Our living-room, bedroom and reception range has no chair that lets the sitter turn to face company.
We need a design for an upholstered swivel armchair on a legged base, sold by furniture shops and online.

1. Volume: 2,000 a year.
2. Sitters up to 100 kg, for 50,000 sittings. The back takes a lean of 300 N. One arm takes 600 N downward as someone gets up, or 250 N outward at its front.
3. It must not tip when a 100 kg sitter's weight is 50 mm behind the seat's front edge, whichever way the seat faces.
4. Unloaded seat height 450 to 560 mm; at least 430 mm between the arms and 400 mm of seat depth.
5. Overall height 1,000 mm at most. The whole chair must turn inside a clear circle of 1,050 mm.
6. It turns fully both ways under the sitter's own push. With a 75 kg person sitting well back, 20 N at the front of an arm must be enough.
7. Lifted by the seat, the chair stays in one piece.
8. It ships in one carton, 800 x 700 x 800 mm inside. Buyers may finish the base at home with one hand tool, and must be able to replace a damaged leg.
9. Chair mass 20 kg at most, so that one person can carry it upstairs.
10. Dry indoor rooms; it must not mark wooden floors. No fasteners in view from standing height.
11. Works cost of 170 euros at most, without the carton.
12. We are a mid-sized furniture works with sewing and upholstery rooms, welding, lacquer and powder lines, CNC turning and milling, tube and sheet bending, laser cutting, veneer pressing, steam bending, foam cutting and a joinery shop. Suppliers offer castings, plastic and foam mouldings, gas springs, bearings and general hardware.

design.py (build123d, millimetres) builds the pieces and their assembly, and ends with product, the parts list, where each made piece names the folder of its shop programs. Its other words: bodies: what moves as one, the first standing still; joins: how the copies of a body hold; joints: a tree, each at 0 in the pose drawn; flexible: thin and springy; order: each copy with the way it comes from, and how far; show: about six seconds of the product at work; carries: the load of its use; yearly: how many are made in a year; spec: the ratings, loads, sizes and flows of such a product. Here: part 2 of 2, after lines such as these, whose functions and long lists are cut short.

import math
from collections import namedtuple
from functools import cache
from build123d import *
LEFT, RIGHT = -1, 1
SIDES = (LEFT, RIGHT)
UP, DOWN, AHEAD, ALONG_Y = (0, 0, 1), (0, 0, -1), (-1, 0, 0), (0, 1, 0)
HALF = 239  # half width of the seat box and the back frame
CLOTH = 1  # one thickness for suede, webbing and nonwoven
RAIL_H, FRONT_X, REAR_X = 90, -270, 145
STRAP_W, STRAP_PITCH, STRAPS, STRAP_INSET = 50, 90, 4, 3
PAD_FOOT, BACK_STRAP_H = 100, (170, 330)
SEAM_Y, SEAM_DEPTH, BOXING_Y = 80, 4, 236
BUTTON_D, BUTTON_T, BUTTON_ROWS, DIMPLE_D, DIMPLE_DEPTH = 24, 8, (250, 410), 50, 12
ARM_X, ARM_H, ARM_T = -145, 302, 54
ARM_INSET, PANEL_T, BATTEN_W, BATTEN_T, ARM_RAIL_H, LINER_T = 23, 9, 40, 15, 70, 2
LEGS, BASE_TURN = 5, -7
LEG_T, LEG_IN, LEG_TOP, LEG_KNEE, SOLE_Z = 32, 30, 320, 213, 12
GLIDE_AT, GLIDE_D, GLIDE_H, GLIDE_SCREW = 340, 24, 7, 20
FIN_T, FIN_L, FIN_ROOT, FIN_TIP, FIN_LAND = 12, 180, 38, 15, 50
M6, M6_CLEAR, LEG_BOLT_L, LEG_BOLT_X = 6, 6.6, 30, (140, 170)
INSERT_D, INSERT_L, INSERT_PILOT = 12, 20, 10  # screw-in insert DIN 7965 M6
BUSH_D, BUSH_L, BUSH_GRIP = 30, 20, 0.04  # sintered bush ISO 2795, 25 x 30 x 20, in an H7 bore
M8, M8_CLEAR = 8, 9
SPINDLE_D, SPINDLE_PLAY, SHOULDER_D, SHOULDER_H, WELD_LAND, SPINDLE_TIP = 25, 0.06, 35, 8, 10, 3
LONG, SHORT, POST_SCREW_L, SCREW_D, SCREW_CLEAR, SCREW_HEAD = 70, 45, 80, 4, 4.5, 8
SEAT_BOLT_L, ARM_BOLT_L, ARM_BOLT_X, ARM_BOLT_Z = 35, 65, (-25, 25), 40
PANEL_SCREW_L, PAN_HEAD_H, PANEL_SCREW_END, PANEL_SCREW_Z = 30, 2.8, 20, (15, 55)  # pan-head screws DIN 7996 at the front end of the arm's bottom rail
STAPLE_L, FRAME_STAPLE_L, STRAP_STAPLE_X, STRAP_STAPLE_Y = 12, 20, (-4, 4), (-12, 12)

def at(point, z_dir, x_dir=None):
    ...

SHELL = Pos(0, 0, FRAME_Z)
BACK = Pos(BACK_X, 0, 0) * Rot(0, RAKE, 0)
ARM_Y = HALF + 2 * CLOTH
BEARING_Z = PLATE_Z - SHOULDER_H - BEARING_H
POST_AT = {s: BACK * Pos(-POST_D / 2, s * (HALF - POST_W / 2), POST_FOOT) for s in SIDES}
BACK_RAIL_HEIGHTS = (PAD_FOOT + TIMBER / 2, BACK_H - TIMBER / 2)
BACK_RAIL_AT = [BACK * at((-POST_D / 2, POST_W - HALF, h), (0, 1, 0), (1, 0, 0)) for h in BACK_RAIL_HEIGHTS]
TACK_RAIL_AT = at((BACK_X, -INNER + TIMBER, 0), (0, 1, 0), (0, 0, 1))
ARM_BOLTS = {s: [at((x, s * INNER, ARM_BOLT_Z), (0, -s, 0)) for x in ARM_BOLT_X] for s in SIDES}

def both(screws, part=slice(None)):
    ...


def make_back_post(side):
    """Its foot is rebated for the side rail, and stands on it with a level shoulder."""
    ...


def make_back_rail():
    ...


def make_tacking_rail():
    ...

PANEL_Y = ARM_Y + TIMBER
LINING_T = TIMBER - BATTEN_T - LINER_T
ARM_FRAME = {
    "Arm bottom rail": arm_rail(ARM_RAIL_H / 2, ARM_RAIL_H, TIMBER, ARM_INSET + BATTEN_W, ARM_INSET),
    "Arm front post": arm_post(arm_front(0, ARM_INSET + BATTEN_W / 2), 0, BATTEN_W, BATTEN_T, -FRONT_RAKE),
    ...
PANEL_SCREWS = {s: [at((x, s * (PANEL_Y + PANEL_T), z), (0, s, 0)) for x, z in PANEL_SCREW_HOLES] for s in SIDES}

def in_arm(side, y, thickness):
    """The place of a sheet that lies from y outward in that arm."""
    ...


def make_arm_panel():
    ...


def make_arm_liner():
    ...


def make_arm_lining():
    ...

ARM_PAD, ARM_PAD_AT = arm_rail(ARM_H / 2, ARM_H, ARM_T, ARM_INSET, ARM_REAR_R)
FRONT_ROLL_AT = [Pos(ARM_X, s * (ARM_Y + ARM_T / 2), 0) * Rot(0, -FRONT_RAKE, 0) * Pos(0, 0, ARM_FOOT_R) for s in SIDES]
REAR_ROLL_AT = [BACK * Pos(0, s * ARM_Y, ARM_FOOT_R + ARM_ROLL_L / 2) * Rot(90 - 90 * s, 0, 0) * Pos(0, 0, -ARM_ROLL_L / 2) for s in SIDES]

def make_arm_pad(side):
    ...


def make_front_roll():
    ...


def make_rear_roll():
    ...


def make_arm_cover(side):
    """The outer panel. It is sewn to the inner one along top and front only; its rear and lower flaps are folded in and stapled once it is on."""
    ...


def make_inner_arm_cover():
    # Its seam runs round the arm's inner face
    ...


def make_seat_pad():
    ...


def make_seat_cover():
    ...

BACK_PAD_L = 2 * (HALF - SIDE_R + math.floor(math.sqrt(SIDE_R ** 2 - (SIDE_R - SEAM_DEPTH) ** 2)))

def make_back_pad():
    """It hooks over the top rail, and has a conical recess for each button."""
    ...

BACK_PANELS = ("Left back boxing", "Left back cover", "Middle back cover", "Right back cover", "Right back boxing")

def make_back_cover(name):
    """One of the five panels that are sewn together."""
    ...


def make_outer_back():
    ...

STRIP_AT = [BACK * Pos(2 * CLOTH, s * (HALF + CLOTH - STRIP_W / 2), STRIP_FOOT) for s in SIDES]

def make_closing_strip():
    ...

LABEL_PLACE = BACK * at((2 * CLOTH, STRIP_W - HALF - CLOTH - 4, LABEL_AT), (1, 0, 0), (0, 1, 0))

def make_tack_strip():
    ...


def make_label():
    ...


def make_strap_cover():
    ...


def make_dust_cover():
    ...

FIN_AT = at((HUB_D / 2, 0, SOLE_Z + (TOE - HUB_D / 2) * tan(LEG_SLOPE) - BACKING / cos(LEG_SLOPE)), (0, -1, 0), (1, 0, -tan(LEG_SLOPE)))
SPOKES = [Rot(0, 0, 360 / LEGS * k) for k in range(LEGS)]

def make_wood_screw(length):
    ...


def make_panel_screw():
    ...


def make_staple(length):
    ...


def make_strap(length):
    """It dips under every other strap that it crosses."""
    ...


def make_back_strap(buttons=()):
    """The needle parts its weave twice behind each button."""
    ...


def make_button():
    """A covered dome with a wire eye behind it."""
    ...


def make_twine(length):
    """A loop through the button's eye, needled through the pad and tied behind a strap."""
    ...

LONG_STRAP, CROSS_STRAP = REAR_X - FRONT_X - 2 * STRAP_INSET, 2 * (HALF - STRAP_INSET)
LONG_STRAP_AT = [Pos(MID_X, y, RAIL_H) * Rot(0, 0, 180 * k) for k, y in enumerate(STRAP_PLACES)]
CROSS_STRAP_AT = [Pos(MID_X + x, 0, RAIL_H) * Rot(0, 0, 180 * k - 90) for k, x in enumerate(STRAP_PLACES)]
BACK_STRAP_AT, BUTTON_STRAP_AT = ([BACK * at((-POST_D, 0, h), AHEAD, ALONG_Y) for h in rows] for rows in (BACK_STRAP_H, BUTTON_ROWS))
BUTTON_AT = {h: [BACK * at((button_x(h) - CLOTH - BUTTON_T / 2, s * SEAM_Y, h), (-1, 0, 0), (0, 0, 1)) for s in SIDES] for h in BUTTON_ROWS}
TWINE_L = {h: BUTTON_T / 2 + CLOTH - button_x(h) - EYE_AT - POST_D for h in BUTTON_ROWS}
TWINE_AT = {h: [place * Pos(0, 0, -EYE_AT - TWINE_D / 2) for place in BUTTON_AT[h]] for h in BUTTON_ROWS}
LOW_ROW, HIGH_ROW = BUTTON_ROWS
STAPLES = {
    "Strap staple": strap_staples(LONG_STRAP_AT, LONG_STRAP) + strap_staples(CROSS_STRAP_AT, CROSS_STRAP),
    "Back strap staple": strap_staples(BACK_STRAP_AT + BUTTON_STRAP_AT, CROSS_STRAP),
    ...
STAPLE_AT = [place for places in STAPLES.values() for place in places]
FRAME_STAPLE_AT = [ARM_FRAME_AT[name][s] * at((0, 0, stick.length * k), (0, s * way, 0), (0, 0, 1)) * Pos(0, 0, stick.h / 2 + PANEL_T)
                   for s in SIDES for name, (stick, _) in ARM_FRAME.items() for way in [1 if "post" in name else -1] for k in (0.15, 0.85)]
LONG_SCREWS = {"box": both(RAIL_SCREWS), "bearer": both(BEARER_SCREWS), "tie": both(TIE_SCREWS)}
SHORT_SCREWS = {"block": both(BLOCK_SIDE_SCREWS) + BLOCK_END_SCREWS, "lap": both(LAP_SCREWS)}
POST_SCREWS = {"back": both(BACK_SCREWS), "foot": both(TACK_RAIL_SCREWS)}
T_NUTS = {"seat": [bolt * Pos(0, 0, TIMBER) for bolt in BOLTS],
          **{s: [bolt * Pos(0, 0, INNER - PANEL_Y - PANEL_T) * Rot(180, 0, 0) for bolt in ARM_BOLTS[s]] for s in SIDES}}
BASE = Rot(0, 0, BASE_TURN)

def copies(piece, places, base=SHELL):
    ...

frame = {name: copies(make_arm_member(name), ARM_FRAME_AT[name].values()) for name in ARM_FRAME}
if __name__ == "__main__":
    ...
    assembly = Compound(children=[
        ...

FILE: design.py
        SHELL * POST_AT[LEFT] * make_back_post(LEFT),  # Left back post-1
        SHELL * POST_AT[RIGHT] * make_back_post(RIGHT),  # Right back post-1
        *copies(make_back_rail(), BACK_RAIL_AT),  # Back rail

        SHELL * TACK_RAIL_AT * make_tacking_rail(),  # Tacking rail-1
        *frame["Arm bottom rail"],  # Arm bottom rail
        *frame["Arm front post"],  # Arm front post
        *frame["Arm rear post"],  # Arm rear post
        *frame["Arm top rail"],  # Arm top rail
        *frame["Arm liner rail"],  # Arm liner rail
        *copies(make_arm_panel(), [in_arm(s, PANEL_Y, PANEL_T) for s in SIDES]),  # Arm panel
        *copies(make_arm_liner(), [in_arm(s, ARM_Y + LINING_T, LINER_T) for s in SIDES]),  # Arm liner
        *copies(make_arm_lining(), [in_arm(s, ARM_Y, LINING_T) for s in SIDES]),  # Inner arm pad
        SHELL * Pos(0, -ARM_Y - ARM_T / 2, 0) * ARM_PAD_AT * make_arm_pad(LEFT),  # Left arm pad-1
        SHELL * Pos(0, ARM_Y + ARM_T / 2, 0) * ARM_PAD_AT * make_arm_pad(RIGHT),  # Right arm pad-1
        *copies(make_front_roll(), FRONT_ROLL_AT),  # Arm front roll
        *copies(make_rear_roll(), REAR_ROLL_AT),  # Arm rear roll
        *copies(make_inner_arm_cover(), [in_arm(s, ARM_Y - CLOTH, CLOTH) for s in SIDES]),  # Inner arm cover
        SHELL * Pos(0, -ARM_Y, 0) * make_arm_cover(LEFT),  # Left arm cover-1
        SHELL * Pos(0, ARM_Y, 0) * make_arm_cover(RIGHT),  # Right arm cover-1
        *copies(make_strap(LONG_STRAP), LONG_STRAP_AT),  # Long strap
        *copies(make_strap(CROSS_STRAP), CROSS_STRAP_AT),  # Cross strap
        SHELL * Pos(0, 0, RAIL_H + CLOTH) * make_strap_cover(),  # Strap cover-1
        SHELL * Pos(0, HALF, 0) * Rot(90, 0, 0) * make_seat_pad(),  # Seat pad-1
        SHELL * make_seat_cover(),  # Seat cover-1
        *copies(make_back_strap(), BACK_STRAP_AT),  # Back strap
        *copies(make_back_strap((-SEAM_Y, SEAM_Y)), BUTTON_STRAP_AT),  # Button strap
        SHELL * BACK * Pos(0, BACK_PAD_L / 2, 0) * Rot(90, 0, 0) * make_back_pad(),  # Back pad-1
        SHELL * BACK * make_back_cover("Left back boxing"),  # Left back boxing-1
        SHELL * BACK * make_back_cover("Left back cover"),  # Left back cover-1
        SHELL * BACK * make_back_cover("Middle back cover"),  # Middle back cover-1
        SHELL * BACK * make_back_cover("Right back cover"),  # Right back cover-1
        SHELL * BACK * make_back_cover("Right back boxing"),  # Right back boxing-1
        *copies(make_button(), BUTTON_AT[LOW_ROW] + BUTTON_AT[HIGH_ROW]),  # Button
        *copies(make_twine(TWINE_L[LOW_ROW]), TWINE_AT[LOW_ROW]),  # Lower twine
        *copies(make_twine(TWINE_L[HIGH_ROW]), TWINE_AT[HIGH_ROW]),  # Upper twine
        SHELL * make_outer_back(),  # Outer back-1
        *copies(make_tack_strip(), [place * at((0, 0, 0), (1, 0, 0), ALONG_Y) for place in STRIP_AT]),  # Tack strip
        *copies(make_closing_strip(), STRIP_AT),  # Closing strip
        SHELL * LABEL_PLACE * make_label(),  # Label-1
        SHELL * Pos(0, 0, -2 * CLOTH) * make_dust_cover(),  # Dust cover-1
        *copies(make_wood_screw(LONG), sum(LONG_SCREWS.values(), [])),  # Long screw
        *copies(make_wood_screw(SHORT), sum(SHORT_SCREWS.values(), [])),  # Short screw
        *copies(make_wood_screw(POST_SCREW_L), sum(POST_SCREWS.values(), [])),  # Post screw
        *copies(make_panel_screw(), both(PANEL_SCREWS)),  # Panel screw
        *copies(make_staple(STAPLE_L), STAPLE_AT),  # Staple
        *copies(make_staple(FRAME_STAPLE_L), FRAME_STAPLE_AT),  # Frame staple
    ])


# ---------------------------------------------------------------- Order of assembly, and the product


def every(name, count):
    return [f"{name}-{n}" for n in range(1, count + 1)]


def batch(name, batches, key):
    """The copies of a fastener that belong to one joint."""
    names = [k for k, places in batches.items() for _ in places]
    return [f"{name}-{n}" for n, k in enumerate(names, 1) if k == key]


def put(names, way=None, travel=100):
    step = {"put": [names] if isinstance(names, str) else names}
    return step if way is None else {**step, "from": [round(v, 5) for v in way], "travel": travel}


def driven(name, batches, key, travel=80):
    """Steps that drive each fastener of a batch along its own axis."""
    ways = {}
    for copy, place in zip(batch(name, batches, key), batches[key]):
        ways.setdefault(tuple(round(v, 4) + 0 for v in Plane(place).z_dir), []).append(copy)
    return [put(names, way, travel) for way, names in ways.items()]


BEHIND, FACING = Plane(BACK).x_dir, -Plane(BACK).x_dir
NAME = {LEFT: "Left", RIGHT: "Right"}
NUMBER = {LEFT: 1, RIGHT: 2}
BACK_RAILS = every("Back rail", len(BACK_RAIL_HEIGHTS))
BACK_STRAPS = every("Back strap", len(BACK_STRAP_H)) + every("Button strap", len(BUTTON_ROWS))
BACK_COVER = [f"{name}-1" for name in BACK_PANELS]


def arm_steps(side):
    n, inward, outward = NUMBER[side], (0, -side, 0), (0, side, 0)
    count = len(FRAME_STAPLE_AT) // 2
    return {"group": f"{NAME[side]} arm", "steps": [
        put(f"Arm panel-{n}"), *[put(f"{name}-{n}", inward) for name in ARM_FRAME], put(every("Frame staple", n * count)[-count:], outward, 30), *driven("T-nut", T_NUTS, side, 30),
        *driven("Panel screw", PANEL_SCREWS, side),
        put(f"Arm liner-{n}", inward), put(f"Inner arm pad-{n}", inward), put(f"{NAME[side]} arm pad-1", outward), put(f"Arm front roll-{n}", AHEAD), put(f"Arm rear roll-{n}", outward),
        {"group": f"arm cover {n}", "steps": [put(f"{NAME[side]} arm cover-1"), put(f"Inner arm cover-{n}", inward)]},
        put(f"@arm cover {n}", (-0.6, 0, 0.8), 450), *driven("Staple", STAPLES, side, 20)]}

def leg_steps(n):
    """The buyer slides the leg on its fin, and drives its two bolts from below."""
    fin, pair = Plane(BASE * SPOKES[n - 1] * FIN_AT), (2 * n - 1, 2 * n)
    return [{"group": f"leg {n}", "steps": [put(f"Leg-{n}"), put([f"Insert-{k}" for k in pair], -fin.y_dir, 80), put(f"Glide-{n}", DOWN, 30)]},
            put(f"@leg {n}", fin.x_dir, FIN_L + 10), put([f"Leg bolt-{k}" for k in pair], -fin.y_dir, 70)]


def names_in(steps):
    return [name for step in steps for name in (names_in(step["steps"]) if "group" in step else step["put"]) if name[0] != "@"]


HUB_STEPS = [
    put("Hub-1"), *[put(f"Fin-{n}", Plane(BASE * turn).x_dir, 30) for n, turn in enumerate(SPOKES, 1)],
    put("Bush-1", DOWN, 30), put("Bush-2", UP, 30), put(["Bearing race-1", "Bearing washer-1"], UP, 30),
]

SHELL_STEPS = [
    put("Left side rail-1"), put(every("Cross rail", 2), UP), put("Right side rail-1", (0, 1, 0)),
    put(every("Bearer", 2), DOWN), *driven("T-nut", T_NUTS, "seat", 30), *driven("Long screw", LONG_SCREWS, "bearer"),
    *driven("Long screw", LONG_SCREWS, "box"), put(every("Corner block", 4), UP), *driven("Short screw", SHORT_SCREWS, "block"),
    put(every("Long strap", STRAPS), UP), {"put": every("Cross strap", STRAPS), "in_place": "threaded"},
    *driven("Staple", STAPLES, "Strap staple", 20), put("Strap cover-1", UP), *driven("Staple", STAPLES, "Strap cover staple", 20),
    {"group": "back", "steps": [
        put("Left back post-1"), put(BACK_RAILS + ["Tacking rail-1"], (0, 1, 0)), put("Right back post-1", (0, 1, 0)),
        *driven("Post screw", POST_SCREWS, "back"), put(BACK_STRAPS, FACING), *driven("Staple", STAPLES, "Back strap staple", 20)]},
    put("@back", UP, 120), *driven("Short screw", SHORT_SCREWS, "lap"), *driven("Post screw", POST_SCREWS, "foot"),
    put("Seat pad-1", UP, 600), put("Seat cover-1", AHEAD, 500), *driven("Staple", STAPLES, "Seat staple", 20),
    put("Back pad-1", Plane(BACK).z_dir, 480), {"group": "back cover", "steps": [put(BACK_COVER[0]), *[put(panel, ALONG_Y) for panel in BACK_COVER[1:]]]},
    put("@back cover", Plane(BACK).z_dir, 480), *driven("Staple", STAPLES, "Back staple", 20),
    put(every("Button", 4), FACING, 40), {"put": every("Lower twine", 2) + every("Upper twine", 2), "in_place": "tied"},
    *[step for s in SIDES for step in (arm_steps(s), put(f"@{NAME[s]} arm", (0, s, 0)))],
    *[step for s in SIDES for name in ("Wide washer", "Arm bolt") for step in driven(name, ARM_BOLTS, s)], *driven("Long screw", LONG_SCREWS, "tie"),
    {"group": "outer back", "steps": [put("Outer back-1"), put("Label-1", BEHIND)]},
    put("@outer back", (1, 0, 0)), *driven("Staple", STAPLES, "Hem staple", 20), put(every("Tack strip", 2), BEHIND),
    *driven("Staple", STAPLES, "Strip staple", 20), put(every("Closing strip", 2), BEHIND),
    put("Dust cover-1", DOWN), *driven("Staple", STAPLES, "Dust staple", 20),
]
SWIVEL_STEPS = [
    {"group": "swivel", "steps": [put("Seat plate-1"), put("Spindle-1", DOWN, 30)]},
    put("@swivel", DOWN), put(every("Washer", 4), DOWN, 15), put(every("Seat bolt", 4), DOWN, 36),
]
LEG_STEPS = [step for n in range(1, LEGS + 1) for step in leg_steps(n)]
SEAT_STEPS = [{"group": "shell", "steps": SHELL_STEPS + SWIVEL_STEPS}, put("@shell", UP, 120), put("Support washer-1", DOWN, 20), put("Circlip-1", DOWN, 20)]


def made(material, finish=None):
    return {"material": material, **({"finish": finish} if finish else {})}


def thread(d, pitch, low, high, male=True):
    return {"male": male, "d": d, "pitch": pitch, "from": [0, 0, low], "to": [0, 0, high]}


WOOD = "ash"
SUEDE, BLACK = "#dcb0bb fabric", "black paint"
MADE = {
    "Leg": made(WOOD, "#b8680c wood"),  # stained under its lacquer
    **{name: made("structural steel S355", BLACK) for name in ("Hub", "Fin", "Spindle", "Seat plate")},
    **{name: made(WOOD) for name in ("Left side rail", "Right side rail", "Cross rail", "Bearer", "Left back post", "Right back post", "Back rail")},
    **{name: made("pine") for name in ("Corner block", "Tacking rail", *ARM_FRAME)},
    "Arm panel": made("plywood"), "Arm liner": made("card"), "Tack strip": made("card"),
    # The foam is polyurethane of 23 kg/m3, and the suede polyester of 220 g/m2
    **{name: made("foam", "#e8e0c0 foam") for name in ("Inner arm pad", "Left arm pad", "Right arm pad", "Arm front roll", "Arm rear roll", "Seat pad", "Back pad")},
    # Panels that curve are cut flat and eased over the pad; here they are stretched over its shape, without seam allowances
    **{name: made("fabric", SUEDE) for name in ("Left arm cover", "Right arm cover", "Inner arm cover", "Seat cover", *BACK_PANELS, "Outer back", "Closing strip")},
    "Label": made("fabric", "white fabric"), "Strap cover": made("fabric", "white fabric"), "Dust cover": made("fabric", "black fabric"),
}
BEARING = {"bought": "thrust ball bearing 51105", "material": "steel"}

product = {
    "name": "Swivel armchair",
    "yearly": 2000,
    "pieces": {
        **{name: {"folder": name.lower().replace(" ", "_"), **words} for name, words in MADE.items()},
        "Glide": {"bought": f"screw-in glide {GLIDE_D} mm on a steel wood screw", "finish": "black plastic", "grams": 6, "threads": [thread(SCREW_D, -1.8, SOLE_Z, SOLE_Z + GLIDE_SCREW)]},
        "Insert": {"bought": f"screw-in insert for wood DIN 7965 M6 x {INSERT_L}", "material": "steel", "finish": "zinc steel",
                   "threads": [thread(INSERT_D, -4, -INSERT_L, 0), thread(M6, 1, -INSERT_L, 0, False)]},
        "Leg bolt": {"bought": f"ISO4762 M6x{LEG_BOLT_L}"},  # with a locking patch to DIN 267-28
        "Bush": {"bought": f"oil-filled sintered bronze bush ISO 2795 {SPINDLE_D} x {BUSH_D} x {BUSH_L}", "material": "sintered bronze", "finish": "bronze"},
        "Bearing race": BEARING,
        "Bearing washer": BEARING,
        "Support washer": {"bought": "support washer DIN 988 25 x 35 x 2", "material": "steel", "finish": "blackened steel"},
        "Circlip": {"bought": "circlip DIN 471 25 x 1.2", "material": "spring steel", "finish": "blackened steel", "flexible": True},
        "Washer": {"bought": "ISO7089 M8"},
        "Wide washer": {"bought": "large washer ISO 7093 M8", "material": "steel", "finish": "zinc steel"},
        "Seat bolt": {"bought": f"ISO4017 M8x{SEAT_BOLT_L}"},  # with a locking patch to DIN 267-28
        "Arm bolt": {"bought": f"ISO4017 M8x{ARM_BOLT_L}"},  # with a locking patch to DIN 267-28
        "T-nut": {"bought": "pronged T-nut M8 x 11", "material": "steel", "finish": "zinc steel", "threads": [thread(M8, 1.25, -11, 1.5, False)]},
        # The webbing is stapled on stretched and then trimmed; it is drawn at that length
        **{name: {"bought": f"elastic webbing {STRAP_W} mm", "material": "fabric", "finish": "dark green fabric"} for name in ("Long strap", "Cross strap", "Back strap", "Button strap")},
        "Button": {"bought": f"covered upholstery button {BUTTON_D} mm", "material": "aluminium", "finish": SUEDE, "grams": 3},
        **{name: {"bought": "buttoning twine 1.5 mm", "material": "fabric", "finish": "white fabric"} for name in ("Lower twine", "Upper twine")},
        "Long screw": {"bought": f"WOOD {SCREW_D}x{LONG}"},
        "Short screw": {"bought": f"WOOD {SCREW_D}x{SHORT}"},
        "Post screw": {"bought": f"WOOD {SCREW_D}x{POST_SCREW_L}"},
        "Panel screw": {"bought": f"pan-head wood screw DIN 7996 {SCREW_D} x {PANEL_SCREW_L}", "material": "steel", "finish": "zinc steel", "threads": [thread(SCREW_D, -1.8, -PANEL_SCREW_L, -PANEL_T)]},
        "Staple": {"bought": "upholstery staple 80/12", "material": "steel", "finish": "zinc steel"},
        "Frame staple": {"bought": f"upholstery staple 80/{FRAME_STAPLE_L}", "material": "steel", "finish": "zinc steel"},
    },
    "bodies": {"base": [], "shell": ["Bearing washer-1", *names_in(SEAT_STEPS)]},
    "joins": [
        *[[bush, "Hub-1", "press"] for bush in every("Bush", 2)],  # flush with the hub's end and with the recess
        *[[fin, "Hub-1", "weld"] for fin in every("Fin", LEGS)],  # MIG, in a jig: the bevel is filled down to the tube's end and no wider than the fin, then a fillet of 5 runs along both sides and the top
        ["Spindle-1", "Seat plate-1", "weld"],  # MIG fillet of 8 round the spigot, with the plate clamped on the shoulder
        ["Circlip-1", "Spindle-1", "snap"],
        # The T-nuts are hammered in: their prongs hold them, and the bolts draw them home
        *[[f"T-nut-{n}", f"Bearer-{(n + 1) // 2}", "press"] for n in range(1, 5)],
        *[[nut, f"Arm panel-{NUMBER[s]}", "press"] for s in SIDES for nut in batch("T-nut", T_NUTS, s)],
        *[[f"{NAME[s]} side rail-1", other, "glue"] for s in SIDES for other in (*every("Cross rail", 2), *every("Bearer", 2), f"{NAME[s]} back post-1")],
        *[[f"Corner block-{n}", f"Cross rail-{(n + 1) // 2}", "glue"] for n in range(1, 5)],
        *[[f"Corner block-{n}", f"{NAME[s]} side rail-1", "glue"] for n, s in enumerate((LEFT, RIGHT, RIGHT, LEFT), 1)],
        *[[f"{NAME[s]} back post-1", other, "glue"] for s in SIDES for other in (*BACK_RAILS, "Tacking rail-1")],
        *[["Back pad-1", other, "glue"] for other in (BACK_RAILS[-1], *BACK_STRAPS)],
        *[[f"Arm panel-{NUMBER[s]}", other, "glue"] for s in SIDES for other in (*[f"{name}-{NUMBER[s]}" for name in (*ARM_FRAME, "Arm front roll", "Arm rear roll")], f"{NAME[s]} arm pad-1")],
        *[[f"Arm liner-{n}", f"{name}-{n}", "glue"] for n in (1, 2) for name in ("Arm top rail", "Arm front post", "Arm liner rail", "Inner arm pad")],
        ["Seat pad-1", "Strap cover-1", "glue"], ["Seat pad-1", "Cross rail-1", "glue"],
        *[[a, b, "sew"] for a, b in zip(BACK_COVER, BACK_COVER[1:])],
        *[[f"{NAME[s]} arm cover-1", f"Inner arm cover-{NUMBER[s]}", "sew"] for s in SIDES],
        # The label is sewn on by machine; the top edge and the strips are slip-stitched by hand once in place
        *[["Outer back-1", other, "sew"] for other in (*BACK_COVER, "Label-1", *every("Closing strip", 2))],
        *[[twine, other, "tie"] for n, twine in enumerate(every("Lower twine", 2) + every("Upper twine", 2), 1) for other in (f"Button-{n}", f"Button strap-{(n + 1) // 2}")],
    ],
    "joints": [{"name": "swivel", "type": "hinge", "on": "base", "moves": "shell", "at": [0, 0, BEARING_Z], "axis": [0, 0, 1]}],
    "order": HUB_STEPS + SEAT_STEPS + LEG_STEPS,
    "show": [{"move": {"swivel": 60}, "seconds": 1.2}, {"move": {"swivel": -45}, "seconds": 1.5}, {"move": {"swivel": 360}, "seconds": 3.5}],
    "carries": [{"on": ["Seat cover-1"], "newtons": 1080}],
    "spec": {"size": [None, None, 900], "grams": 18000,
             "loads": [{"on": "Cross rail-1", "newtons": 1080, "way": DOWN}, {"on": BACK_RAILS[-1], "newtons": 450, "way": [1, 0, 0]},
                       {"on": "Arm top rail-1", "newtons": 700, "way": DOWN}, {"on": "Arm top rail-2", "newtons": 300, "way": [0, 1, 0]}]},
}
